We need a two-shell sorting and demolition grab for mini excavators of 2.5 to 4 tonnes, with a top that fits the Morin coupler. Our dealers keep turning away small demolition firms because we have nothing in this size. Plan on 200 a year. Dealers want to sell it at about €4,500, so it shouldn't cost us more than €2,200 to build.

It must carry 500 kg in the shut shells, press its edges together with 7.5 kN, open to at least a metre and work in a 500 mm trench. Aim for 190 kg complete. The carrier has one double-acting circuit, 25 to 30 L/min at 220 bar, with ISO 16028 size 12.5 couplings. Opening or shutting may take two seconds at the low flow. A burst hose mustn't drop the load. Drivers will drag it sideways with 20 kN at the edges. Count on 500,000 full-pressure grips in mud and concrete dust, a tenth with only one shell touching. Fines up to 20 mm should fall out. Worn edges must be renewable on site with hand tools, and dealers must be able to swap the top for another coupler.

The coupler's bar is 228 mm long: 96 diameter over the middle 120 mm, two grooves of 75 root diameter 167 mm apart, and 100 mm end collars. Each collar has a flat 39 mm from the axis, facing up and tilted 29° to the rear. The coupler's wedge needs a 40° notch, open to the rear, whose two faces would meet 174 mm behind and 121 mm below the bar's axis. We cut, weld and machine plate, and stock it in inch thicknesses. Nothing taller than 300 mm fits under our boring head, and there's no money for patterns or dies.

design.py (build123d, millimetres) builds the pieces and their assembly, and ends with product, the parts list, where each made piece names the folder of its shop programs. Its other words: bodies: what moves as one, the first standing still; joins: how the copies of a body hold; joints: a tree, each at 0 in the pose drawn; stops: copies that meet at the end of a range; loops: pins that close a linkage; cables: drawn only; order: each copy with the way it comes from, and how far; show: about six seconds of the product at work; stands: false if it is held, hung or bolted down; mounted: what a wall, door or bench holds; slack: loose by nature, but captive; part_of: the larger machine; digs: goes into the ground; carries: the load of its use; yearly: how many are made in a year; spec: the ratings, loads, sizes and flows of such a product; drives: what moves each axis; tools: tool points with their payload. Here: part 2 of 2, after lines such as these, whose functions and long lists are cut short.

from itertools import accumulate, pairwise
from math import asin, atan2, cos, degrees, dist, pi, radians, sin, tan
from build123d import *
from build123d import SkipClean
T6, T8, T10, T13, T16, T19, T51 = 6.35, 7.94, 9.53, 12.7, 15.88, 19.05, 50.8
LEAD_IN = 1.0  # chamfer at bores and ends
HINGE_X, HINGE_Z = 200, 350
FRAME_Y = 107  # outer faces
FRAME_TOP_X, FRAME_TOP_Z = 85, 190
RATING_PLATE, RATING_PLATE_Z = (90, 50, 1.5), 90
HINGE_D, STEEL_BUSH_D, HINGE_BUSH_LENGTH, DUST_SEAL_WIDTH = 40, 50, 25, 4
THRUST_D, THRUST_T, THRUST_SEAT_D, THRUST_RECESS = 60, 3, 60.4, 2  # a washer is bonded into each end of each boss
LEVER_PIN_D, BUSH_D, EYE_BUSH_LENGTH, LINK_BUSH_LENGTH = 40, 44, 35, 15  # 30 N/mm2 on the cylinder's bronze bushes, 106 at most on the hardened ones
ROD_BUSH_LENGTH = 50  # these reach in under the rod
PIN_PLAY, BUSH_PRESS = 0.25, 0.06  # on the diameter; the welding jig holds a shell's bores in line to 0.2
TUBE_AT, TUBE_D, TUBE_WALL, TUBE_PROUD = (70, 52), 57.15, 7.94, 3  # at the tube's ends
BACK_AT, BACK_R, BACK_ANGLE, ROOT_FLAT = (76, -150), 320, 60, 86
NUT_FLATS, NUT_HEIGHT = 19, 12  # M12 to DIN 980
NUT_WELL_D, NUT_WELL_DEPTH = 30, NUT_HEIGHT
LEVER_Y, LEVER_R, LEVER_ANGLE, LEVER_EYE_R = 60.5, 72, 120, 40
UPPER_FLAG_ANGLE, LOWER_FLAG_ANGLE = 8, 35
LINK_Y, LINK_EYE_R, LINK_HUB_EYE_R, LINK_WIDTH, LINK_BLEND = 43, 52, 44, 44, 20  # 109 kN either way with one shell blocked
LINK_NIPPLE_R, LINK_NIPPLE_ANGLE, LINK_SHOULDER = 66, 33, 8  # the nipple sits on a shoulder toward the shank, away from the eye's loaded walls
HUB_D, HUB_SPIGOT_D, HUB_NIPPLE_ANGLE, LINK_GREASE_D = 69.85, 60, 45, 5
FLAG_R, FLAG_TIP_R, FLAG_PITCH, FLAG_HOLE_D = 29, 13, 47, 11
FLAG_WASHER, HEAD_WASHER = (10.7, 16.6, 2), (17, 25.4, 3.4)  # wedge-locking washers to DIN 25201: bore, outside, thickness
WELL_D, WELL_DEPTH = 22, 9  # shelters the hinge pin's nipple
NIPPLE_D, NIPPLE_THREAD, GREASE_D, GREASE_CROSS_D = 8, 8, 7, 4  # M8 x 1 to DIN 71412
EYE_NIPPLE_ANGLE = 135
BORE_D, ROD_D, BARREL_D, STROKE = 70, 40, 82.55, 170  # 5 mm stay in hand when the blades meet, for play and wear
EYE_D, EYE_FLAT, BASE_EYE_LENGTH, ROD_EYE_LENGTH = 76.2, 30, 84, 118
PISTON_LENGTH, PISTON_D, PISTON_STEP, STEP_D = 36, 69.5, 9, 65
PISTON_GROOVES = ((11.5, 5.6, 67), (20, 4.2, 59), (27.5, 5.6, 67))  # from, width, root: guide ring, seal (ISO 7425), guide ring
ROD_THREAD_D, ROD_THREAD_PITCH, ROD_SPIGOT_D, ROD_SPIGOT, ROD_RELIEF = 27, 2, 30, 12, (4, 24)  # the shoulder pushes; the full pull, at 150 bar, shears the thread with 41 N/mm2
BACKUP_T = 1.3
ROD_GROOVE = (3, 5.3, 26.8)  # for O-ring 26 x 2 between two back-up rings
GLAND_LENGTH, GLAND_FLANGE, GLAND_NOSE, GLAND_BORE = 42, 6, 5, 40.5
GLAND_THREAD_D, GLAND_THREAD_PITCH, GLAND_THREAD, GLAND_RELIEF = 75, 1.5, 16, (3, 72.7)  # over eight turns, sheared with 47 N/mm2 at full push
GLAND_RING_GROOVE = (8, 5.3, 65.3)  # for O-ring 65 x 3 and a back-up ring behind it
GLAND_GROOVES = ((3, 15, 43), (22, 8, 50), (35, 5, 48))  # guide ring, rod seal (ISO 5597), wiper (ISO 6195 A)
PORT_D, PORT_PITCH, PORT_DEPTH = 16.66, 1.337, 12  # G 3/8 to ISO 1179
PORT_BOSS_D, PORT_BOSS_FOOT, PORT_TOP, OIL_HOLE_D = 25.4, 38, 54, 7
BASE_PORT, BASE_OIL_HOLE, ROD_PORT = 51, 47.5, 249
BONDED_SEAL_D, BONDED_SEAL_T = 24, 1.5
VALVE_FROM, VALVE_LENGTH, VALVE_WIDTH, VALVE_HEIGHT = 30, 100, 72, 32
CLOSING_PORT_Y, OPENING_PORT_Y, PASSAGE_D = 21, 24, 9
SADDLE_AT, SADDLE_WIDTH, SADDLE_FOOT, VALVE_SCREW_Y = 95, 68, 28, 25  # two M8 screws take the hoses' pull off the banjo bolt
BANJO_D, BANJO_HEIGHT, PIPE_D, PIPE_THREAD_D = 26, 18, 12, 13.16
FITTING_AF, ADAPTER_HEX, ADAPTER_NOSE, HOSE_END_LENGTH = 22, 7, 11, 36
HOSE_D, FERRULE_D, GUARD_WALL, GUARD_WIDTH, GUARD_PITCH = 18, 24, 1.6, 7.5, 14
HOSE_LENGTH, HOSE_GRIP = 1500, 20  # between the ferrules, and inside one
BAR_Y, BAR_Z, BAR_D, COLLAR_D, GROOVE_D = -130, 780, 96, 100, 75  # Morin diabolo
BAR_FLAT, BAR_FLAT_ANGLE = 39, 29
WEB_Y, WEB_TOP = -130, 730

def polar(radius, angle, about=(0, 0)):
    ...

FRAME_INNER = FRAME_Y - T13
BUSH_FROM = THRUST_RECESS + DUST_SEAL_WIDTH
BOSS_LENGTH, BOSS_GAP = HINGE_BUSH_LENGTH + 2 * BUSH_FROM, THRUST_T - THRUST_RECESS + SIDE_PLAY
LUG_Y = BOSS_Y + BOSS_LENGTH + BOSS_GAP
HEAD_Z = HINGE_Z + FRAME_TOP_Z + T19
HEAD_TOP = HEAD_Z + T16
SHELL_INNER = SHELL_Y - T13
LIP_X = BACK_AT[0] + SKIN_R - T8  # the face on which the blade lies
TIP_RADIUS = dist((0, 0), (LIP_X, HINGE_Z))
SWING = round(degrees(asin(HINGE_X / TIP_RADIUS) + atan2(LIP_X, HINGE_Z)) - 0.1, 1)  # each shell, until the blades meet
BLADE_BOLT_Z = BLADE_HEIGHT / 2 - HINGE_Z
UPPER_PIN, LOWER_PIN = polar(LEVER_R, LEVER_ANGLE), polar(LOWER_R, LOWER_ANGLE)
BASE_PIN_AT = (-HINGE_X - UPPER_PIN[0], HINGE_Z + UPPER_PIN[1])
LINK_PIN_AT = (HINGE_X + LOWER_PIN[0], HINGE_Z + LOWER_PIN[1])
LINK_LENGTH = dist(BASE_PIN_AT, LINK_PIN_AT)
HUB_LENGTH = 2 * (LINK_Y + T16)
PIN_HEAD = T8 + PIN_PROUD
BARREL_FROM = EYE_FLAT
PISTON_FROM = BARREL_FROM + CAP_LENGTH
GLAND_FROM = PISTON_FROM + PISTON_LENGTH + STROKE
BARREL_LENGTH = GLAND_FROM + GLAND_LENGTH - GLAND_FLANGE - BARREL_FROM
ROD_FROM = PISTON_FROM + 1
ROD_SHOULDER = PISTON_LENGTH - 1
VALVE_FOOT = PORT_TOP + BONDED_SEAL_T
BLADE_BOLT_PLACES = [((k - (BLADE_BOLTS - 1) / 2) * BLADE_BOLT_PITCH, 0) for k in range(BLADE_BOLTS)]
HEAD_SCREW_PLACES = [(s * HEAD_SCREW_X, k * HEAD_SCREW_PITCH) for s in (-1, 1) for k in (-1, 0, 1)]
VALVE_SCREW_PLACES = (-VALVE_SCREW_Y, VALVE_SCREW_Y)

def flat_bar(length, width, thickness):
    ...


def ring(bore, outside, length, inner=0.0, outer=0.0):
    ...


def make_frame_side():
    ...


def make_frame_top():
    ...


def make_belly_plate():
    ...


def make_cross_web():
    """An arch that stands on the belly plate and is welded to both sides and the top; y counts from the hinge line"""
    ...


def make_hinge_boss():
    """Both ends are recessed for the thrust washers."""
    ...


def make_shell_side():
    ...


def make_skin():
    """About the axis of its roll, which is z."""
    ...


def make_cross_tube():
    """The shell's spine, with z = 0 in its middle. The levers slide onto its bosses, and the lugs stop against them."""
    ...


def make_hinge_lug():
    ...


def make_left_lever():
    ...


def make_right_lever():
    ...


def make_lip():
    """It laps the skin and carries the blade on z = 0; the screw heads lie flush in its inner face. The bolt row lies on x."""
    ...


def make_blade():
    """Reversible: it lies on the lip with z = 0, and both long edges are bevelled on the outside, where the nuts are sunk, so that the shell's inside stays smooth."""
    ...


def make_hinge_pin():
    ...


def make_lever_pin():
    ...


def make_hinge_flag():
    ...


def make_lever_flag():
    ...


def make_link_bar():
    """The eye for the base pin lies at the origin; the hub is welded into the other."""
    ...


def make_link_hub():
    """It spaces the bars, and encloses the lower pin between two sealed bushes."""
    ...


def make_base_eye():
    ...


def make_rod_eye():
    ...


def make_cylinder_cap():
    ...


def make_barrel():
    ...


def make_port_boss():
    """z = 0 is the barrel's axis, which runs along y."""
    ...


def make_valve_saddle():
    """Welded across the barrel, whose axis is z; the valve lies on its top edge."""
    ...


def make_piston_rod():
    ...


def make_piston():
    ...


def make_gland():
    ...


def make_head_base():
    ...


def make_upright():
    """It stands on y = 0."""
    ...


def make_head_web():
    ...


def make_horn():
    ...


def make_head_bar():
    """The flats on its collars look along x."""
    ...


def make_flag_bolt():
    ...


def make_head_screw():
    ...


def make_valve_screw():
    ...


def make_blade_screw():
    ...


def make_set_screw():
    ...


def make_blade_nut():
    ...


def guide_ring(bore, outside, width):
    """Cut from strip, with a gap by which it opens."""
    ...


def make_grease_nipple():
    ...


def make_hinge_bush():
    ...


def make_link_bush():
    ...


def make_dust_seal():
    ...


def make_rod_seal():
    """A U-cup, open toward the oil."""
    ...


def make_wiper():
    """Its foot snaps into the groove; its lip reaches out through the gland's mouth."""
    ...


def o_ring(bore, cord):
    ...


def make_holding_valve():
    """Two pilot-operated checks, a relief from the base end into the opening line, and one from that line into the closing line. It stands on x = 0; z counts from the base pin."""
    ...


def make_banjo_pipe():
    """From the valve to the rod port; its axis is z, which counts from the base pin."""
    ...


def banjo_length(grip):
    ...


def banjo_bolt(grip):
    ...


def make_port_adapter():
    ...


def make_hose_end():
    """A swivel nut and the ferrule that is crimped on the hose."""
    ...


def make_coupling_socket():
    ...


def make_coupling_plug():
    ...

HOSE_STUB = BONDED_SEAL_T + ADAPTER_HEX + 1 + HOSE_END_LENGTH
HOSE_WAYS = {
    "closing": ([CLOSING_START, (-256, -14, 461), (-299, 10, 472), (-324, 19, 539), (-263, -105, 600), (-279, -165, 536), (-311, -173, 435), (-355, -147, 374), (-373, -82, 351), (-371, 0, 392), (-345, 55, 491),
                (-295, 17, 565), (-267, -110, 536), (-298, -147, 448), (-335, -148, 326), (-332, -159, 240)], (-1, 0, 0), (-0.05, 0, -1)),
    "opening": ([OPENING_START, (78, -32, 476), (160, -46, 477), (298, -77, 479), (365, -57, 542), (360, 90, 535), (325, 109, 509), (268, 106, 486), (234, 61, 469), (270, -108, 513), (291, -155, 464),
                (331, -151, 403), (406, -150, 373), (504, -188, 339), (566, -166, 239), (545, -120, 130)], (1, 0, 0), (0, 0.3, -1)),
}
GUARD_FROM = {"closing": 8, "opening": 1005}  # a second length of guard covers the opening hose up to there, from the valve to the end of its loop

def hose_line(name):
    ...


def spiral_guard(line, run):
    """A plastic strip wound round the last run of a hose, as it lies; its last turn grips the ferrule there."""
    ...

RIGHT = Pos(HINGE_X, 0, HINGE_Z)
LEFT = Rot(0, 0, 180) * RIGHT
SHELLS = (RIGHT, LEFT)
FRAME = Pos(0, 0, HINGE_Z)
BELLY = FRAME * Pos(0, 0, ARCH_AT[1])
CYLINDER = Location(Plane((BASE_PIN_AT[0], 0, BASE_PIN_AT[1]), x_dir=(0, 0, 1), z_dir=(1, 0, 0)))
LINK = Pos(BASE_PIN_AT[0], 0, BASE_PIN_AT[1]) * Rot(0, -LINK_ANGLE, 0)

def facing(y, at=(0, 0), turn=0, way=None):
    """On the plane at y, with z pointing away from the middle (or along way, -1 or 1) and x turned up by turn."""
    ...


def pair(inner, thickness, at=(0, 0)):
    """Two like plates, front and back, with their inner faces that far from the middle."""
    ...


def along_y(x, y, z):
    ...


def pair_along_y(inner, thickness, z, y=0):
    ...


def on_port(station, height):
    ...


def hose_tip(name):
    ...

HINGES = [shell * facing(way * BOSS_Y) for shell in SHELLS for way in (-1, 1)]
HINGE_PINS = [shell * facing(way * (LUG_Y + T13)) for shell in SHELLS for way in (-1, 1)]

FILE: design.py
LEVER_PINS = [RIGHT * facing(LEVER_Y + T16, UPPER_PIN, UPPER_FLAG_ANGLE), RIGHT * facing(LEVER_Y + T16, LOWER_PIN, LOWER_FLAG_ANGLE), LEFT * facing(-LEVER_Y - T16, UPPER_PIN, UPPER_FLAG_ANGLE)]
KEEPERS = [place * Pos(FLAG_PITCH, 0, flag_t) for pins, flag_t in ((HINGE_PINS, T8), (LEVER_PINS, T6)) for place in pins]
BLADES = [shell * along_y(LIP_X, 0, BLADE_BOLT_Z) for shell in SHELLS]
BASE_EYE = facing(BASE_EYE_LENGTH / 2, BASE_PIN_AT, way=-1)
ROD_EYE = facing(-ROD_EYE_LENGTH / 2, (-BASE_PIN_AT[0], BASE_PIN_AT[1]), 180, way=1)
EYES = ((BASE_EYE, BASE_EYE_LENGTH), (ROD_EYE, ROD_EYE_LENGTH))
LINK_BARS = [LINK * place for place in pair(LINK_Y, T16)]
LINK_EYES = [bar * Pos(0, 0, T16 / 2) * Rot(0, 0, LINK_NIPPLE_ANGLE) for bar in LINK_BARS]
HUB = LINK * facing(HUB_LENGTH / 2, (LINK_LENGTH, 0), HUB_NIPPLE_ANGLE, way=-1)
HUB_ENDS = [HUB * Pos(0, 0, DUST_SEAL_WIDTH) * Rot(180, 0, 0), HUB * Pos(0, 0, HUB_LENGTH - DUST_SEAL_WIDTH)]
PISTON, GLAND, VALVE = CYLINDER * Pos(0, 0, PISTON_FROM), CYLINDER * Pos(0, 0, GLAND_FROM), CYLINDER * Pos(VALVE_FOOT, 0, 0)
VALVE_PORTS = [VALVE * Pos(VALVE_HEIGHT / 2, CLOSING_PORT_Y, VALVE_FROM) * Rot(180, 0, 0), VALVE * Pos(VALVE_HEIGHT / 2, OPENING_PORT_Y, VALVE_FROM + VALVE_LENGTH)]
ROD_SEAT = PISTON * Pos(0, 0, PISTON_LENGTH - ROD_SPIGOT)
BANJOS = ((BASE_PORT, VALVE_HEIGHT), (ROD_PORT, BANJO_HEIGHT))


def in_groove(place, seat, width):
    return place * Pos(0, 0, seat[0] + (seat[1] - width) / 2)


if __name__ == "__main__":
    frame_side, hinge_boss, shell_side, skin, cross_tube = make_frame_side(), make_hinge_boss(), make_shell_side(), make_skin(), make_cross_tube()
    hinge_lug, left_lever, right_lever, lip, blade, link_bar = make_hinge_lug(), make_left_lever(), make_right_lever(), make_lip(), make_blade(), make_link_bar()
    hinge_pin, lever_pin, hinge_flag, lever_flag = make_hinge_pin(), make_lever_pin(), make_hinge_flag(), make_lever_flag()
    port_boss, upright = make_port_boss(), make_upright()
    flag_bolt, head_screw, blade_screw, blade_nut, nipple = make_flag_bolt(), make_head_screw(), make_blade_screw(), make_blade_nut(), make_grease_nipple()
    hinge_bush, link_bush, dust_seal = make_hinge_bush(), make_link_bush(), make_dust_seal()
    eye_bush, rod_bush = (ring(LEVER_PIN_D, BUSH_D + BUSH_PRESS, length, 0.3, 0.5) for length in (EYE_BUSH_LENGTH, ROD_BUSH_LENGTH))
    thrust_washer, bonded_seal, piston_guide = ring(HINGE_D + 0.3, THRUST_D, THRUST_T, 0.5, 0.5), ring(PORT_D + 0.3, BONDED_SEAL_D, BONDED_SEAL_T), guide_ring(PISTON_GROOVES[0][2], BORE_D - 0.06, 5.4)
    adapter, hose_end, valve_screw, flag_washer, head_washer = make_port_adapter(), make_hose_end(), make_valve_screw(), ring(*FLAG_WASHER), ring(*HEAD_WASHER)
    piston_backup = guide_ring(ROD_GROOVE[2], ROD_SPIGOT_D - 0.02, BACKUP_T)
    assembly = Compound(children=[
        *[FRAME * place * frame_side for place in pair(FRAME_INNER, T13)],  # Frame side
        FRAME * Pos(0, 0, FRAME_TOP_Z) * make_frame_top(),  # Frame top-1
        BELLY * make_belly_plate(),  # Belly plate-1
        along_y(-T19 / 2, 0, HINGE_Z) * make_cross_web(),  # Cross web-1
        FRAME * facing(-FRAME_Y, (0, RATING_PLATE_Z)) * flat_bar(*RATING_PLATE),  # Rating plate-1
        *[place * hinge_boss for place in HINGES],  # Hinge boss
        *[place * Pos(0, 0, BUSH_FROM) * hinge_bush for place in HINGES],  # Hinge bush
        *[place * Pos(0, 0, -HINGE_BUSH_LENGTH) * hinge_bush for place in HUB_ENDS],  # Hinge bush
        *[place * end * dust_seal for place in HINGES for end in (Pos(0, 0, BUSH_FROM) * Rot(180, 0, 0), Pos(0, 0, BOSS_LENGTH - BUSH_FROM))],  # Dust seal
        *[place * dust_seal for place in HUB_ENDS],  # Dust seal
        *[place * Pos(0, 0, z) * thrust_washer for place in HINGES for z in (THRUST_RECESS - THRUST_T, BOSS_LENGTH - THRUST_RECESS)],  # Thrust washer
        *[shell * place * shell_side for shell in SHELLS for place in pair(SHELL_INNER, T13)],  # Shell side
        *[shell * facing(0, BACK_AT) * skin for shell in SHELLS],  # Skin
        *[shell * facing(0, TUBE_AT) * cross_tube for shell in SHELLS],  # Cross tube
        *[shell * place * hinge_lug for shell in SHELLS for place in pair(LUG_Y, T13)],  # Hinge lug
        *[RIGHT * place * right_lever for place in pair(LEVER_Y, T16)],  # Right lever
        *[LEFT * place * left_lever for place in pair(LEVER_Y, T16)],  # Left lever
        *[place * Rot(0, 180, 0) * lip for place in BLADES],  # Lip
        *[place * blade for place in BLADES],  # Blade
        *[place * Pos(*at, -T13) * Rot(180, 0, 0) * blade_screw for place in BLADES for at in BLADE_BOLT_PLACES],  # Blade screw
        *[place * Pos(*at, T16 - NUT_WELL_DEPTH) * blade_nut for place in BLADES for at in BLADE_BOLT_PLACES],  # Blade nut
        *[place * hinge_pin for place in HINGE_PINS],  # Hinge pin
        *[place * hinge_flag for place in HINGE_PINS],  # Hinge flag
        *[place * lever_pin for place in LEVER_PINS],  # Lever pin
        *[place * lever_flag for place in LEVER_PINS],  # Lever flag
        *[place * flag_washer for place in KEEPERS],  # Flag washer
        *[place * Pos(0, 0, FLAG_WASHER[2]) * flag_bolt for place in KEEPERS],  # Flag bolt
        *[place * Pos(0, 0, PIN_HEAD - WELL_DEPTH) * nipple for place in HINGE_PINS],  # Grease nipple
        *[place * Pos(0, 0, length / 2) * Rot(0, 0, EYE_NIPPLE_ANGLE) * Pos(EYE_D / 2, 0, 0) * Rot(0, 90, 0) * nipple for place, length in EYES],  # Grease nipple
        *[place * Pos(LINK_NIPPLE_R, 0, 0) * Rot(0, 90, 0) * nipple for place in LINK_EYES],  # Grease nipple
        HUB * Pos(HUB_D / 2, 0, HUB_LENGTH / 2) * Rot(0, 90, 0) * nipple,  # Grease nipple-9
        *[place * link_bar for place in LINK_BARS],  # Link bar
        HUB * make_link_hub(),  # Link hub-1
        *[place * Pos(0, 0, -LINK_BUSH_LENGTH / 2) * link_bush for place in LINK_EYES],  # Link bush
        BASE_EYE * make_base_eye(),  # Base eye-1
        ROD_EYE * make_rod_eye(),  # Rod eye-1
        *[BASE_EYE * Pos(0, 0, z) * eye_bush for z in (LEAD_IN, BASE_EYE_LENGTH - LEAD_IN - EYE_BUSH_LENGTH)],  # Eye bush
        *[ROD_EYE * Pos(0, 0, z) * rod_bush for z in (LEAD_IN, ROD_EYE_LENGTH - LEAD_IN - ROD_BUSH_LENGTH)],  # Rod eye bush
        CYLINDER * Pos(0, 0, EYE_FLAT) * make_cylinder_cap(),  # Cylinder cap-1
        CYLINDER * Pos(0, 0, BARREL_FROM) * make_barrel(),  # Barrel-1
        *[on_port(station, 0) * Rot(0, 0, 90) * port_boss for station, _ in BANJOS],  # Port boss
        CYLINDER * Pos(0, 0, SADDLE_AT - T19 / 2) * Rot(0, 0, -90) * make_valve_saddle(),  # Valve saddle-1
        CYLINDER * Pos(0, 0, ROD_FROM) * make_piston_rod(),  # Piston rod-1
        PISTON * make_piston(),  # Piston-1
        PISTON * Pos(-ROD_THREAD_D / 2 - 12, 0, PISTON_STEP / 2) * Rot(0, -90, 0) * make_set_screw(),  # Set screw-1
        *[in_groove(PISTON, seat, 5.4) * piston_guide for seat in PISTON_GROOVES[::2]],  # Piston guide ring
        in_groove(PISTON, PISTON_GROOVES[1], 3.6) * ring(PISTON_GROOVES[1][2] - 0.4, BORE_D + 1, 3.6, 0.6, 0.6),  # Piston seal-1
        in_groove(ROD_SEAT, ROD_GROOVE, 0) * o_ring(26, 2),  # Piston O-ring-1
        *[ROD_SEAT * Pos(0, 0, ROD_GROOVE[0] + z) * piston_backup for z in (0, ROD_GROOVE[1] - BACKUP_T)],  # Piston back-up ring
        GLAND * make_gland(),  # Gland-1
        in_groove(GLAND, GLAND_RING_GROOVE, BACKUP_T) * o_ring(65, 3),  # Gland O-ring-1
        GLAND * Pos(0, 0, sum(GLAND_RING_GROOVE[:2]) - BACKUP_T) * guide_ring(GLAND_RING_GROOVE[2], BORE_D - 0.02, BACKUP_T),  # Gland back-up ring-1
        in_groove(GLAND, GLAND_GROOVES[0], 14.8) * guide_ring(ROD_D + 0.06, GLAND_GROOVES[0][2], 14.8),  # Rod guide ring-1
        GLAND * Pos(0, 0, GLAND_GROOVES[1][0] + 1) * make_rod_seal(),  # Rod seal-1
        GLAND * Pos(0, 0, GLAND_GROOVES[2][0] + 0.3) * make_wiper(),  # Wiper-1
        VALVE * make_holding_valve(),  # Holding valve-1
        *[VALVE * Pos(VALVE_HEIGHT, y, SADDLE_AT) * Rot(0, 90, 0) * valve_screw for y in VALVE_SCREW_PLACES],  # Valve screw
        VALVE * Pos(BANJO_HEIGHT / 2, 0, 0) * make_banjo_pipe(),  # Banjo pipe-1
        on_port(BASE_PORT, VALVE_FOOT + VALVE_HEIGHT + BONDED_SEAL_T) * banjo_bolt(VALVE_HEIGHT),  # Long banjo bolt-1
        on_port(ROD_PORT, VALVE_FOOT + BANJO_HEIGHT + BONDED_SEAL_T) * banjo_bolt(BANJO_HEIGHT),  # Short banjo bolt-1
        *[on_port(station, height) * bonded_seal for station, grip in BANJOS for height in (PORT_TOP, VALVE_FOOT + grip)],  # Bonded seal
        *[place * bonded_seal for place in VALVE_PORTS],  # Bonded seal
        *[place * Pos(0, 0, BONDED_SEAL_T) * adapter for place in VALVE_PORTS],  # Port adapter
        *[place * Pos(0, 0, BONDED_SEAL_T + ADAPTER_HEX + 1) * hose_end for place in VALVE_PORTS],  # Hose end
        Location() * spiral_guard(hose_line("closing"), HOSE_LENGTH - GUARD_FROM["closing"]),  # Closing hose guard-1
        Location() * spiral_guard(hose_line("opening"), HOSE_LENGTH - GUARD_FROM["opening"]),  # Opening hose guard-1
        Location() * spiral_guard(hose_line("opening").reversed(), GUARD_FROM["opening"]),  # Loop hose guard-1
        hose_tip("closing") * make_coupling_socket(),  # Coupling socket-1
        hose_tip("opening") * make_coupling_plug(),  # Coupling plug-1
        Pos(0, 0, HEAD_Z) * make_head_base(),  # Head base-1
        *[Pos(*at, HEAD_TOP) * head_washer for at in HEAD_SCREW_PLACES],  # Head washer
        *[Pos(*at, HEAD_TOP + HEAD_WASHER[2]) * head_screw for at in HEAD_SCREW_PLACES],  # Head screw
        *[place * upright for place in pair_along_y(T51 / 2, T19, HEAD_TOP)],  # Upright
        facing(WEB_Y + T13, (0, (HEAD_TOP + WEB_TOP) / 2)) * make_head_web(),  # Head web-1
        along_y(-T51 / 2, 0, HEAD_TOP) * make_horn(),  # Horn-1
        along_y(0, BAR_Y, BAR_Z) * Rot(0, 0, 90 - BAR_FLAT_ANGLE) * make_head_bar(),  # Head bar-1
    ])

RED, YELLOW, OXIDE, BLACK = "#d23a45 paint", "#d9a41e paint", "#7a4c38 paint", "black paint"
S355, WEAR, PIN_STEEL = "structural steel S355", "wear steel 450 HB", "alloy steel 42CrMo4"
PRESSURE = 22  # N/mm2: 220 bar from the carrier
CLOSING_STROKE = 2 * (polar(LEVER_R, LEVER_ANGLE - SWING)[0] - UPPER_PIN[0])
PUSH = round(PRESSURE * pi * BORE_D**2 / 4, -2)
GRIP_FORCE, GRIP_ARM = 7500, TIP_RADIUS * cos(asin(HINGE_X / TIP_RADIUS))  # N between the blades as they meet, and its arm about each hinge
PAYLOAD = 500  # kg
CROWD_FORCE = 20000  # N, with which the arm of a 4 t carrier drags the grab along y
X, Y, Z, NX, NY, NZ = [1, 0, 0], [0, 1, 0], [0, 0, 1], [-1, 0, 0], [0, -1, 0], [0, 0, -1]


def made(name, material, finish, **more):
    return {name: {"folder": name.lower().replace(" ", "_"), "material": material, "finish": finish, **more}}


def bought(name, material, finish, grams, *threads, **more):
    return {"bought": name, "material": material, "finish": finish, "grams": grams, **({"threads": list(threads)} if threads else {}), **more}


def thread(male, d, pitch, start, end, at=(0, 0)):
    return {"male": male, "d": d, "pitch": pitch, "from": [*at, start], "to": [*at, end]}


def copies(name, *numbers):
    return [f"{name}-{n}" for n in numbers]


def keepers(*numbers):
    return copies("Flag washer", *numbers) + copies("Flag bolt", *numbers)


def way_of(place):
    return [round(v, 4) for v in Plane(place).z_dir]


def put(names, way=None, travel=60, **more):
    return {"put": [names] if isinstance(names, str) else names, **({"from": way, "travel": travel} if way else {}), **more}


def keeper_steps(way, *numbers):
    return [put(copies("Flag washer", *numbers), way, 5), put(copies("Flag bolt", *numbers), way, 20)]


def shell_copies(n):
    two, five = (2 * n - 1, 2 * n), range(5 * n - 4, 5 * n + 1)
    return [*copies("Shell side", *two), f"Skin-{n}", f"Cross tube-{n}", *copies("Hinge lug", *two), *copies(("Right lever", "Left lever")[n - 1], 1, 2), f"Lip-{n}", f"Blade-{n}", *copies("Blade screw", *five), *copies("Blade nut", *five),
            *copies("Hinge pin", *two), *copies("Hinge flag", *two), *keepers(*two), *copies("Grease nipple", *two)]


def shell_welds(n):
    """All round the tube: a 6 mm fillet inside each lever and an 8 mm one outside it; the boss's bevel filled and capped with a 6 mm fillet inside each lug, and an 8 mm fillet outside it.
    The lug's two welds run out flush at its upper edge, and their toes are ground smooth. Each arm has a 6 mm fillet all round its foot."""
    two = (2 * n - 1, 2 * n)
    sides, lugs, levers = copies("Shell side", *two), copies("Hinge lug", *two), copies(("Right lever", "Left lever")[n - 1], 1, 2)
    return [[f"Cross tube-{n}", c] for c in sides + lugs + levers] + [[f"Skin-{n}", c] for c in sides + lugs + levers + [f"Lip-{n}"]] + [[f"Lip-{n}", c] for c in sides]


def shell_steps(n):
    """Lugs and levers come bored. The jig holds them on ground mandrels through these bores, with spacer sleeves between them, until the shell is welded and cold."""
    out, back = (X, Y) if n == 1 else (NX, NY)
    inward, front = [-v for v in out], [-v for v in back]
    levers, five = copies(("Right lever", "Left lever")[n - 1], 1, 2), range(5 * n - 4, 5 * n + 1)
    return [put(f"Cross tube-{n}"), put(levers[0], front, 200), put(levers[1], back, 200), put(f"Hinge lug-{2 * n - 1}", front, 140), put(f"Hinge lug-{2 * n}", back, 140), put(f"Skin-{n}", [out[0] * 0.7, 0, 0.7], 120),
            put(f"Lip-{n}", inward), put(f"Shell side-{2 * n - 1}", front), put(f"Shell side-{2 * n}", back), put(f"Blade-{n}", out), put(copies("Blade screw", *five), inward), put(copies("Blade nut", *five), out, 30)]


def pin_group(kind, n):
    place = {"Hinge": HINGE_PINS, "Lever": LEVER_PINS}[kind][n - 1]
    return {"group": f"{kind} pin {n}", "steps": [put(f"{kind} pin-{n}"), put(f"{kind} flag-{n}", way_of(place), 30)]}


def lever_pin_steps(n, **more):
    """The pin goes in with its flag turned clear of the hinge lug, and is then turned home."""
    turn = {"at": list(LEVER_PINS[n - 1].position), "axis": Y, "angle": (-85, 125, 85)[n - 1]}
    return [put(f"@Lever pin {n}", Y, 300, turn=turn, **more), *keeper_steps(Y, n + 4)]


def hinge_pin_step(n):
    """It goes in with its flag turned clear of the shell's side, and is then turned home."""
    return put(f"@Hinge pin {n}", way_of(HINGE_PINS[n - 1]), 120, turn={"at": list(HINGE_PINS[n - 1].position), "axis": Y, "angle": 120 if n < 3 else -120})

def hose(name):
    line = hose_line(name)
    count = round(line.length / 40)
    spots = [k / count for k in range(count + 1)]
    through = [["barrel" if s * line.length < GUARD_FROM[name] else HOSE_RESTS[name], list(line.position_at(s)), list(line.tangent_at(s))] for s in spots]
    through[-1][:2] = f"{name} hose", list(line.position_at(1) + line.tangent_at(1) * HOSE_GRIP)
    return {"d": HOSE_D, "finish": "black rubber", "through": through}


FRAME_COPIES = [*copies("Frame side", 1, 2), "Frame top-1", "Belly plate-1", "Cross web-1", "Rating plate-1", *(c for name in ("Hinge boss", "Hinge bush") for c in copies(name, 1, 2, 3, 4)), *copies("Dust seal", *range(1, 9)), *copies("Thrust washer", *range(1, 9))]
WELDS = [  # MAG fillets and bevel welds; their beads are not drawn
    *([side, c] for side in copies("Frame side", 1, 2) for c in ("Frame top-1", "Belly plate-1")),
    *(["Cross web-1", c] for c in ("Belly plate-1", "Frame top-1", *copies("Frame side", 1, 2))),
    # 8 mm fillets all round on both faces, narrowing to 5 at the ear's relief; the outer one reaches 7 along the boss
    *([f"Hinge boss-{n}", f"Frame side-{side}"] for n, side in ((1, 1), (2, 2), (3, 2), (4, 1))),
    *shell_welds(1), *shell_welds(2),
    *([f"{kind} pin-{n}", f"{kind} flag-{n}"] for kind, count in (("Hinge", 4), ("Lever", 3)) for n in range(1, count + 1)),
    *(["Link hub-1", c] for c in copies("Link bar", 1, 2)),
    # The cap's groove is filled from its root and dressed flush; the base eye's two seams then run across cap and barrel
    ["Base eye-1", "Cylinder cap-1"], ["Base eye-1", "Barrel-1"], ["Cylinder cap-1", "Barrel-1"], ["Port boss-1", "Barrel-1"], ["Port boss-2", "Barrel-1"], ["Valve saddle-1", "Barrel-1"], ["Rod eye-1", "Piston rod-1"],
    *(["Head base-1", c] for c in (*copies("Upright", 1, 2), "Head web-1")),
    *([f"Upright-{n}", c] for n in (1, 2) for c in ("Head web-1", "Horn-1", "Head bar-1")),
]
PRESSED = [
    *([f"Hinge bush-{n}", f"Hinge boss-{n}"] for n in (1, 2, 3, 4)), *([f"Dust seal-{n}", f"Hinge boss-{(n + 1) // 2}"] for n in range(1, 9)),
    *([c, "Link hub-1"] for c in copies("Hinge bush", 5, 6) + copies("Dust seal", 9, 10)), *([f"Link bush-{n}", f"Link bar-{n}"] for n in (1, 2)),
    *([c, "Base eye-1"] for c in copies("Eye bush", 1, 2)), *([c, "Rod eye-1"] for c in copies("Rod eye bush", 1, 2)),
]
HOSE_TAILS = {"closing": ["Closing hose guard-1", "Coupling socket-1"], "opening": ["Opening hose guard-1", "Coupling plug-1"]}
HOSE_RESTS = {"closing": "left shell", "opening": "right shell"}
BONDED = [["Gland-1", "Barrel-1"], ["Set screw-1", "Piston-1"], *([f"Thrust washer-{n}", f"Hinge boss-{(n + 1) // 2}"] for n in range(1, 9)), ["Rating plate-1", "Frame side-1"]]  # thread locker; retaining compound under the washers; epoxy under the rating plate

product = {
    "name": "Hydraulic sorting and demolition grab with head",
    "yearly": 200,
    "part_of": "mini excavator",
    "stands": False,
    "mounted": ["Head bar-1"],  # parked, it stands on its blades; in work the coupler holds the bar and also wedges into the uprights' notch
    "digs": [*copies("Blade", 1, 2), *copies("Lip", 1, 2), *copies("Skin", 1, 2), *copies("Shell side", 1, 2, 3, 4)],
    "pieces": {
        **{k: v for name in ("Frame side", "Frame top", "Belly plate", "Cross web", "Hinge boss", "Cross tube", "Hinge lug", "Right lever", "Left lever", "Link bar", "Link hub") for k, v in made(name, S355, RED).items()},
        **{k: v for name in ("Shell side", "Skin", "Lip", "Blade") for k, v in made(name, WEAR, RED).items()},
        # Pins come quenched and tempered, and yield at 650 N/mm2
        **{k: v for name in ("Hinge pin", "Lever pin") for k, v in made(name, PIN_STEEL, "zinc steel").items()},
        **{k: v for name in ("Hinge flag", "Lever flag") for k, v in made(name, S355, "zinc steel").items()},
        **{k: v for name in ("Base eye", "Rod eye", "Cylinder cap", "Port boss", "Valve saddle") for k, v in made(name, S355, BLACK).items()},
        **made("Barrel", S355, BLACK, threads=[thread(False, GLAND_THREAD_D, GLAND_THREAD_PITCH, BARREL_LENGTH - GLAND_THREAD, BARREL_LENGTH)]),
        **made("Gland", "steel C45", BLACK, threads=[thread(True, GLAND_THREAD_D, GLAND_THREAD_PITCH, GLAND_LENGTH - GLAND_FLANGE - GLAND_THREAD, GLAND_LENGTH - GLAND_FLANGE - GLAND_RELIEF[0])]),
        **made("Piston", "steel C45", "steel", threads=[thread(False, ROD_THREAD_D, ROD_THREAD_PITCH, 0, PISTON_LENGTH - ROD_SPIGOT - LEAD_IN)]),
        **made("Piston rod", "steel C45", "chrome", threads=[thread(True, ROD_THREAD_D, ROD_THREAD_PITCH, 0, ROD_SHOULDER - ROD_SPIGOT - ROD_RELIEF[0])]),
        **{k: v for name in ("Head bar", "Horn") for k, v in made(name, S355, OXIDE).items()},
        **{k: v for name in ("Head base", "Upright", "Head web") for k, v in made(name, S355, YELLOW).items()},
        "Flag bolt": {"bought": "ISO4017 M10x20"},
        "Head screw": {"bought": "ISO4017 M16x40"},  # class 10.9
        "Valve screw": {"bought": "ISO4762 M8x45"},
        "Blade screw": {"bought": "ISO10642 M12x30"},
        "Blade nut": bought("all-metal lock nut DIN 980 V M12, class 10", "steel", "zinc steel", 17, thread(False, 12, 1.75, 0, NUT_HEIGHT)),
        "Flag washer": bought("wedge-locking washer DIN 25201 M10", "steel", "zinc steel", 2),
        "Head washer": bought("wedge-locking washer DIN 25201 M16", "steel", "zinc steel", 7),
        "Rating plate": bought("engraved rating plate 90x50x1.5, stainless", "steel", "steel", 53),
        "Set screw": {"bought": "ISO4026 M5x12"},
        "Piston O-ring": {"bought": "ORING 26x2", "material": "rubber NBR"},
        "Gland O-ring": {"bought": "ORING 65x3", "material": "rubber NBR"},  # both of 90 Shore A
        "Piston back-up ring": bought("split back-up ring 26.8x30x1.3, PTFE", "PTFE", "white plastic", 0.4, flexible=True),
        "Gland back-up ring": bought("split back-up ring 65.3x70x1.3, PTFE", "PTFE", "white plastic", 1.4, flexible=True),
        "Grease nipple": bought("grease nipple DIN 71412 A M8x1", "steel", "zinc steel", 4, thread(True, NIPPLE_D, 1, 0, -5.5)),
        "Hinge bush": bought("hardened steel bush 40x50x25, 60 HRC, with grease groove", "steel", "steel", 135),
        "Eye bush": bought("wrapped bronze bush 40x44x35", "phosphor bronze", "bronze", 81),
        "Rod eye bush": bought("wrapped bronze bush 40x44x50", "phosphor bronze", "bronze", 116),
        "Link bush": bought("hardened steel bush 40x50x15, 60 HRC, with grease hole", "steel", "steel", 82),
        "Dust seal": bought("pin dust seal 40x50x4, polyurethane", "TPU", "black rubber", 4),
        "Thrust washer": bought("hardened thrust washer 40x60x3", "steel", "steel", 36),
        "Piston guide ring": bought("split guide ring 70x67x5.4, resin-bonded fabric strip, 100 N/mm2", "phenolic laminate", "brown plastic", 2.3, flexible=True),
        "Rod guide ring": bought("split guide ring 40x43x14.8, resin-bonded fabric strip, 100 N/mm2", "phenolic laminate", "brown plastic", 3.8, flexible=True),
        "Piston seal": bought("piston seal 70x59x4.2, NBR, 400 bar", "rubber NBR", "black rubber", 5),
        "Rod seal": bought("U-cup rod seal 40x50x7, polyurethane, 400 bar", "TPU", "orange plastic", 5),
        "Wiper": bought("rod wiper 40x48x5/8 for ISO 6195 A, polyurethane", "TPU", "black rubber", 2),
        "Bonded seal": bought("bonded sealing washer G3/8", "steel", "zinc steel", 3),
        "Holding valve": bought("dual pilot-operated check valve with two cross-port reliefs set to 250 and 150 bar, G3/8, banjo port and two fixing holes, 350 bar 50 L/min", "steel", BLACK, 1700,
                                thread(False, PORT_D, PORT_PITCH, VALVE_FROM, VALVE_FROM + PORT_DEPTH + 1, (VALVE_HEIGHT / 2, CLOSING_PORT_Y)),
                                thread(False, PORT_D, PORT_PITCH, VALVE_FROM + VALVE_LENGTH, VALVE_FROM + VALVE_LENGTH - PORT_DEPTH - 1, (VALVE_HEIGHT / 2, OPENING_PORT_Y)),
                                thread(False, PIPE_THREAD_D, PORT_PITCH, VALVE_FROM + VALVE_LENGTH, VALVE_FROM + VALVE_LENGTH - PORT_DEPTH, (BANJO_HEIGHT / 2, 0))),
        "Banjo pipe": bought("steel banjo pipe 12x1.5, G3/8 eye with G1/4 stud coupling", "steel", BLACK, 130, thread(True, PIPE_THREAD_D, PORT_PITCH, VALVE_FROM + VALVE_LENGTH, VALVE_FROM + VALVE_LENGTH - 10)),
        "Long banjo bolt": bought("banjo bolt G3/8 x 46", "steel", BLACK, 80, thread(True, PORT_D, PORT_PITCH, PORT_DEPTH + 2 - banjo_length(VALVE_HEIGHT), -banjo_length(VALVE_HEIGHT))),
        "Short banjo bolt": bought("banjo bolt G3/8 x 32", "steel", BLACK, 60, thread(True, PORT_D, PORT_PITCH, PORT_DEPTH + 2 - banjo_length(BANJO_HEIGHT), -banjo_length(BANJO_HEIGHT))),
        "Port adapter": bought("hydraulic adapter G3/8 male, 60 degree cone", "steel", "zinc steel", 45, thread(True, PORT_D, PORT_PITCH, 0, -PORT_DEPTH), thread(True, PORT_D, PORT_PITCH, ADAPTER_HEX, ADAPTER_HEX + ADAPTER_NOSE)),
        "Hose end": bought("crimped hose end DN10 with G3/8 swivel nut", "steel", "zinc steel", 85, thread(False, PORT_D, PORT_PITCH, 0, ADAPTER_NOSE - 1)),
        "Coupling socket": bought("flat-face quick coupling socket ISO 16028 size 12.5, on the hose", "steel", "zinc steel", 600),
        "Coupling plug": bought("flat-face quick coupling plug ISO 16028 size 12.5, on the hose", "steel", "zinc steel", 300),
        **{f"{name} hose guard": bought(f"spiral hose guard 18 mm, cut {cut}", "HDPE", "#e0606a plastic", grams, flexible=True) for name, cut, grams in (("Closing", "long", 78), ("Opening", "short", 26), ("Loop", "to length", 53))},
    },
    "bodies": {
        "frame": FRAME_COPIES,
        "right shell": [*shell_copies(1), *copies("Lever pin", 1, 2), *copies("Lever flag", 1, 2), *keepers(5, 6)],
        "left shell": [*shell_copies(2), "Lever pin-3", "Lever flag-3", *keepers(7)],
        "link": [*copies("Link bar", 1, 2), "Link hub-1", *copies("Link bush", 1, 2), *copies("Hinge bush", 5, 6), *copies("Dust seal", 9, 10), *copies("Grease nipple", 7, 8, 9)],
        "barrel": ["Barrel-1", "Cylinder cap-1", "Base eye-1", "Valve saddle-1", "Grease nipple-5", "Gland-1", "Gland O-ring-1", "Gland back-up ring-1", "Rod guide ring-1", "Rod seal-1", "Wiper-1", "Holding valve-1", "Banjo pipe-1",
                   "Long banjo bolt-1", "Short banjo bolt-1", "Loop hose guard-1", *copies("Bonded seal", *range(1, 7)), *(c for name in ("Port boss", "Eye bush", "Valve screw", "Port adapter", "Hose end") for c in copies(name, 1, 2))],
        "rod": ["Piston rod-1", "Rod eye-1", *copies("Rod eye bush", 1, 2), "Grease nipple-6", "Piston-1", "Set screw-1", *copies("Piston guide ring", 1, 2), "Piston seal-1", "Piston O-ring-1", *copies("Piston back-up ring", 1, 2)],
        **{f"{name} hose": two for name, two in HOSE_TAILS.items()},
    },
    "joins": [[*two, "weld"] for two in WELDS] + [[*two, "press"] for two in PRESSED] + [[*two, "glue"] for two in BONDED] + [[*two, "clamp"] for two in (*HOSE_TAILS.values(), ["Loop hose guard-1", "Hose end-2"])],
    "joints": [
        {"name": "left hinge", "type": "hinge", "on": "frame", "moves": "left shell", "at": [-HINGE_X, 0, HINGE_Z], "axis": NY},
        {"name": "right hinge", "type": "hinge", "on": "frame", "moves": "right shell", "at": [HINGE_X, 0, HINGE_Z], "axis": Y},
        {"name": "base pin", "type": "hinge", "on": "left shell", "moves": "barrel", "at": [BASE_PIN_AT[0], 0, BASE_PIN_AT[1]], "axis": Y},
        {"name": "cylinder", "type": "slide", "on": "barrel", "moves": "rod", "at": [0, 0, BASE_PIN_AT[1]], "axis": X, "range": [0, CLOSING_STROKE]},
        {"name": "link pin", "type": "hinge", "on": "left shell", "moves": "link", "at": [BASE_PIN_AT[0], 0, BASE_PIN_AT[1]], "axis": Y},
        *({"name": f"{name} hose", "type": "ball", "on": body, "moves": f"{name} hose", "at": list(HOSE_WAYS[name][0][-1]), "axis": way_of(hose_tip(name)), "slack": True} for name, body in HOSE_RESTS.items()),
    ],
    "loops": [
        {"between": ["rod", "right shell"], "at": [-BASE_PIN_AT[0], 0, BASE_PIN_AT[1]], "axis": Y},
        {"between": ["link", "right shell"], "at": [LINK_PIN_AT[0], 0, LINK_PIN_AT[1]], "axis": Y},
    ],
    "stops": [{"joint": "cylinder", "at": 0, "between": ["Piston-1", "Cylinder cap-1"]}, {"joint": "cylinder", "at": CLOSING_STROKE, "between": ["Blade-1", "Blade-2"]}],
    # 85 kN at 220 bar, 130 mm/s at 30 L/min; the relief opens at 250 bar. There is no brake: the check valves hold the load
    "drives": [{"joint": "cylinder", "by": ["Barrel-1", "Piston rod-1"], "rated": PUSH, "peak": round(25 * pi * BORE_D**2 / 4, -2), "speed": 130, "brake": True}],
    "tools": [{"on": "Blade-1", "at": [HINGE_X + LIP_X, 0, 0], "payload_kg": PAYLOAD}],
    "carries": [{"on": ["Blade-1", "Blade-2"], "newtons": 10 * PAYLOAD}],
    # Supply: the carrier's auxiliary circuit, 220 bar and 25 to 30 L/min; there are no electrics, and its safety lever is the stop.
    # Closing hose: coupling socket, check valve, long banjo bolt, base end. Opening hose: coupling plug, check valve, banjo pipe, rod end.
    # The overload relief spills from the base end into the opening line, and on through the carrier's port relief. The second relief spills from the opening line into the closing line at 150 bar. Both hoses are compact two-wire DN10: 280 bar working, 1,120 bar burst, 50 mm bend radius.
    "cables": [hose(name) for name in HOSE_WAYS],
    # Frame, link and cylinder are bored, and all weldments painted, before their bushes, seals or bolts go on; the order leaves these steps out
    "order": [
        put("Belly plate-1"), put("Frame side-1", NY), put("Frame side-2", Y), put("Cross web-1", Z, 300), put("Frame top-1", Z),
        put(copies("Hinge boss", 1, 4), NY), put(copies("Hinge boss", 2, 3), Y),
        put(copies("Hinge bush", 1, 4), NY), put(copies("Hinge bush", 2, 3), Y),
        put(copies("Dust seal", 2, 3, 5, 8), NY, 20), put(copies("Dust seal", 1, 4, 6, 7), Y, 20),
        put(copies("Thrust washer", 2, 3, 5, 8), NY, 20), put(copies("Thrust washer", 1, 4, 6, 7), Y, 20),
        put("Rating plate-1", NY, 20),
        *(pin_group(kind, n) for kind, count in (("Hinge", 4), ("Lever", 3)) for n in range(1, count + 1)),
        # Inside seals and guide rings are folded into their grooves, outside ones stretched over; all are listed as opened
        {"group": "gland", "steps": [put("Gland-1"), *(put(c, in_place="opened") for c in ("Rod guide ring-1", "Rod seal-1", "Wiper-1", "Gland back-up ring-1", "Gland O-ring-1"))]},
        {"group": "piston", "steps": [put("Piston-1"), put("Piston seal-1", in_place="opened"), put(copies("Piston guide ring", 1, 2), in_place="opened")]},
        {"group": "rod", "steps": [put("Piston rod-1"), put("Rod eye-1", X), put("Rod eye bush-1", NY), put("Rod eye bush-2", Y), put("Grease nipple-6", [0.7071, 0, 0.7071], 20),
                                   put("@gland", NX, 280), put(copies("Piston back-up ring", 1, 2), in_place="opened"), put("Piston O-ring-1", in_place="opened"), put("@piston", NX), put("Set screw-1", NZ, 30)]},
        {"group": "valve", "steps": [put("Holding valve-1"), put("Banjo pipe-1", X, 30), put("Bonded seal-5", NX, 20), put("Port adapter-1", NX, 30), put("Bonded seal-6", X, 20), put("Port adapter-2", X, 30),
                                     put("Hose end-1", NX, 20), put("Hose end-2", path=[[14, 0, 0], [0, 0, 60]])]},
        # The barrel is threaded and honed with its bosses and saddle on; then a gauge post through it holds the cap flush in its end, where it is welded
        {"group": "cylinder", "steps": [put("Barrel-1"), put([*copies("Port boss", 1, 2), "Valve saddle-1"], Z, 30), put("Cylinder cap-1", NX, 30), put("Base eye-1", NX), put("Eye bush-1", Y), put("Eye bush-2", NY),
                                        put("Grease nipple-5", [-0.7071, 0, 0.7071], 20), put("@rod", X, 280), put(copies("Bonded seal", 1, 3), Z, 20), put("@valve", Z), put(copies("Bonded seal", 2, 4), Z, 20),
                                        put(["Long banjo bolt-1", "Short banjo bolt-1"], Z), put(copies("Valve screw", 1, 2), Z)]},
        {"group": "link", "steps": [put("Link hub-1"), put("Link bar-1", NY), put("Link bar-2", Y), put(["Link bush-1", "Hinge bush-6"], NY, 40), put(["Link bush-2", "Hinge bush-5"], Y, 40), put("Dust seal-10", NY, 20), put("Dust seal-9", Y, 20),
                                    put(copies("Grease nipple", 7, 8), way_of(LINK_EYES[0] * Rot(0, 90, 0)), 20), put("Grease nipple-9", way_of(HUB * Rot(0, 90, 0)), 20)]},
        put("@link", X, 450),
        {"group": "right shell", "steps": [*shell_steps(1), put("@cylinder", Z, 120), *lever_pin_steps(1)]},
        put("@right shell", X, 480),
        {"group": "left shell", "steps": shell_steps(2)},
        put("@left shell", NX, 150),
        # Both shells stand on their blades in a stand, with link and cylinder on rests; only the frame hangs in the hoist, which lowers it until the base pin passes its edge.
        # With the shells shut both cylinder pins clear the frame, so the cylinder is changed with the hinges in place
        *lever_pin_steps(3, aside={c: [39, 0, -34] for c in FRAME_COPIES}),
        *(hinge_pin_step(n) for n in (1, 2, 3, 4)),
        *lever_pin_steps(2),
        *keeper_steps(NY, 1, 4), *keeper_steps(Y, 2, 3), put(copies("Grease nipple", 1, 4), NY, 30), put(copies("Grease nipple", 2, 3), Y, 30),
        {"group": "head", "steps": [put("Head base-1"), put(copies("Upright", 1, 2), Z), put("Head web-1", NY), put("Horn-1", Z, 120), put("Head bar-1", Z, 80)]},
        put("@head", Z, 100), put(copies("Head washer", *range(1, 7)), Z, 100), put(copies("Head screw", *range(1, 7)), Z, 100),
        put("Loop hose guard-1", in_place="wound"),
        *(step for name, (guard, end) in HOSE_TAILS.items() for step in (put(end, way_of(hose_tip(name)), 40), put(guard, in_place="wound"))),
    ],
    "show": [{"move": {"cylinder": CLOSING_STROKE}, "seconds": 1.5}, {"move": {"cylinder": CLOSING_STROKE}, "seconds": 0.5}, {"move": {"cylinder": 50}, "seconds": 1.2}, {"move": {"cylinder": 130}, "seconds": 1}, {"move": {"cylinder": 0}, "seconds": 1.8}],
    "spec": {
        "grams": 190000,
        "size": [1207, 446, 829],
        "work": [{"drive": "cylinder", "by": "fluid", "out": "right hinge", "travel": SWING, "newtons": round(2 * GRIP_FORCE * GRIP_ARM), "rated": PUSH}],
        "loads": [{"in": "Barrel-1", "bar": 10 * PRESSURE}, *({"on": c, "newtons": CROWD_FORCE / 2, "way": Y} for c in copies("Blade", 1, 2))],
        "flows": [{"of": "hydraulic oil", "bar": 10 * PRESSURE, "in": list((inlet * Pos(0, 0, HOSE_STUB - HOSE_END_LENGTH / 2)).position), "out": [BASE_PIN_AT[0] + port, 0, BASE_PIN_AT[1] + PORT_TOP - PORT_DEPTH / 2], "bore": 6}
                  for inlet, port in zip(VALVE_PORTS, (BASE_PORT, ROD_PORT))],
    },
}
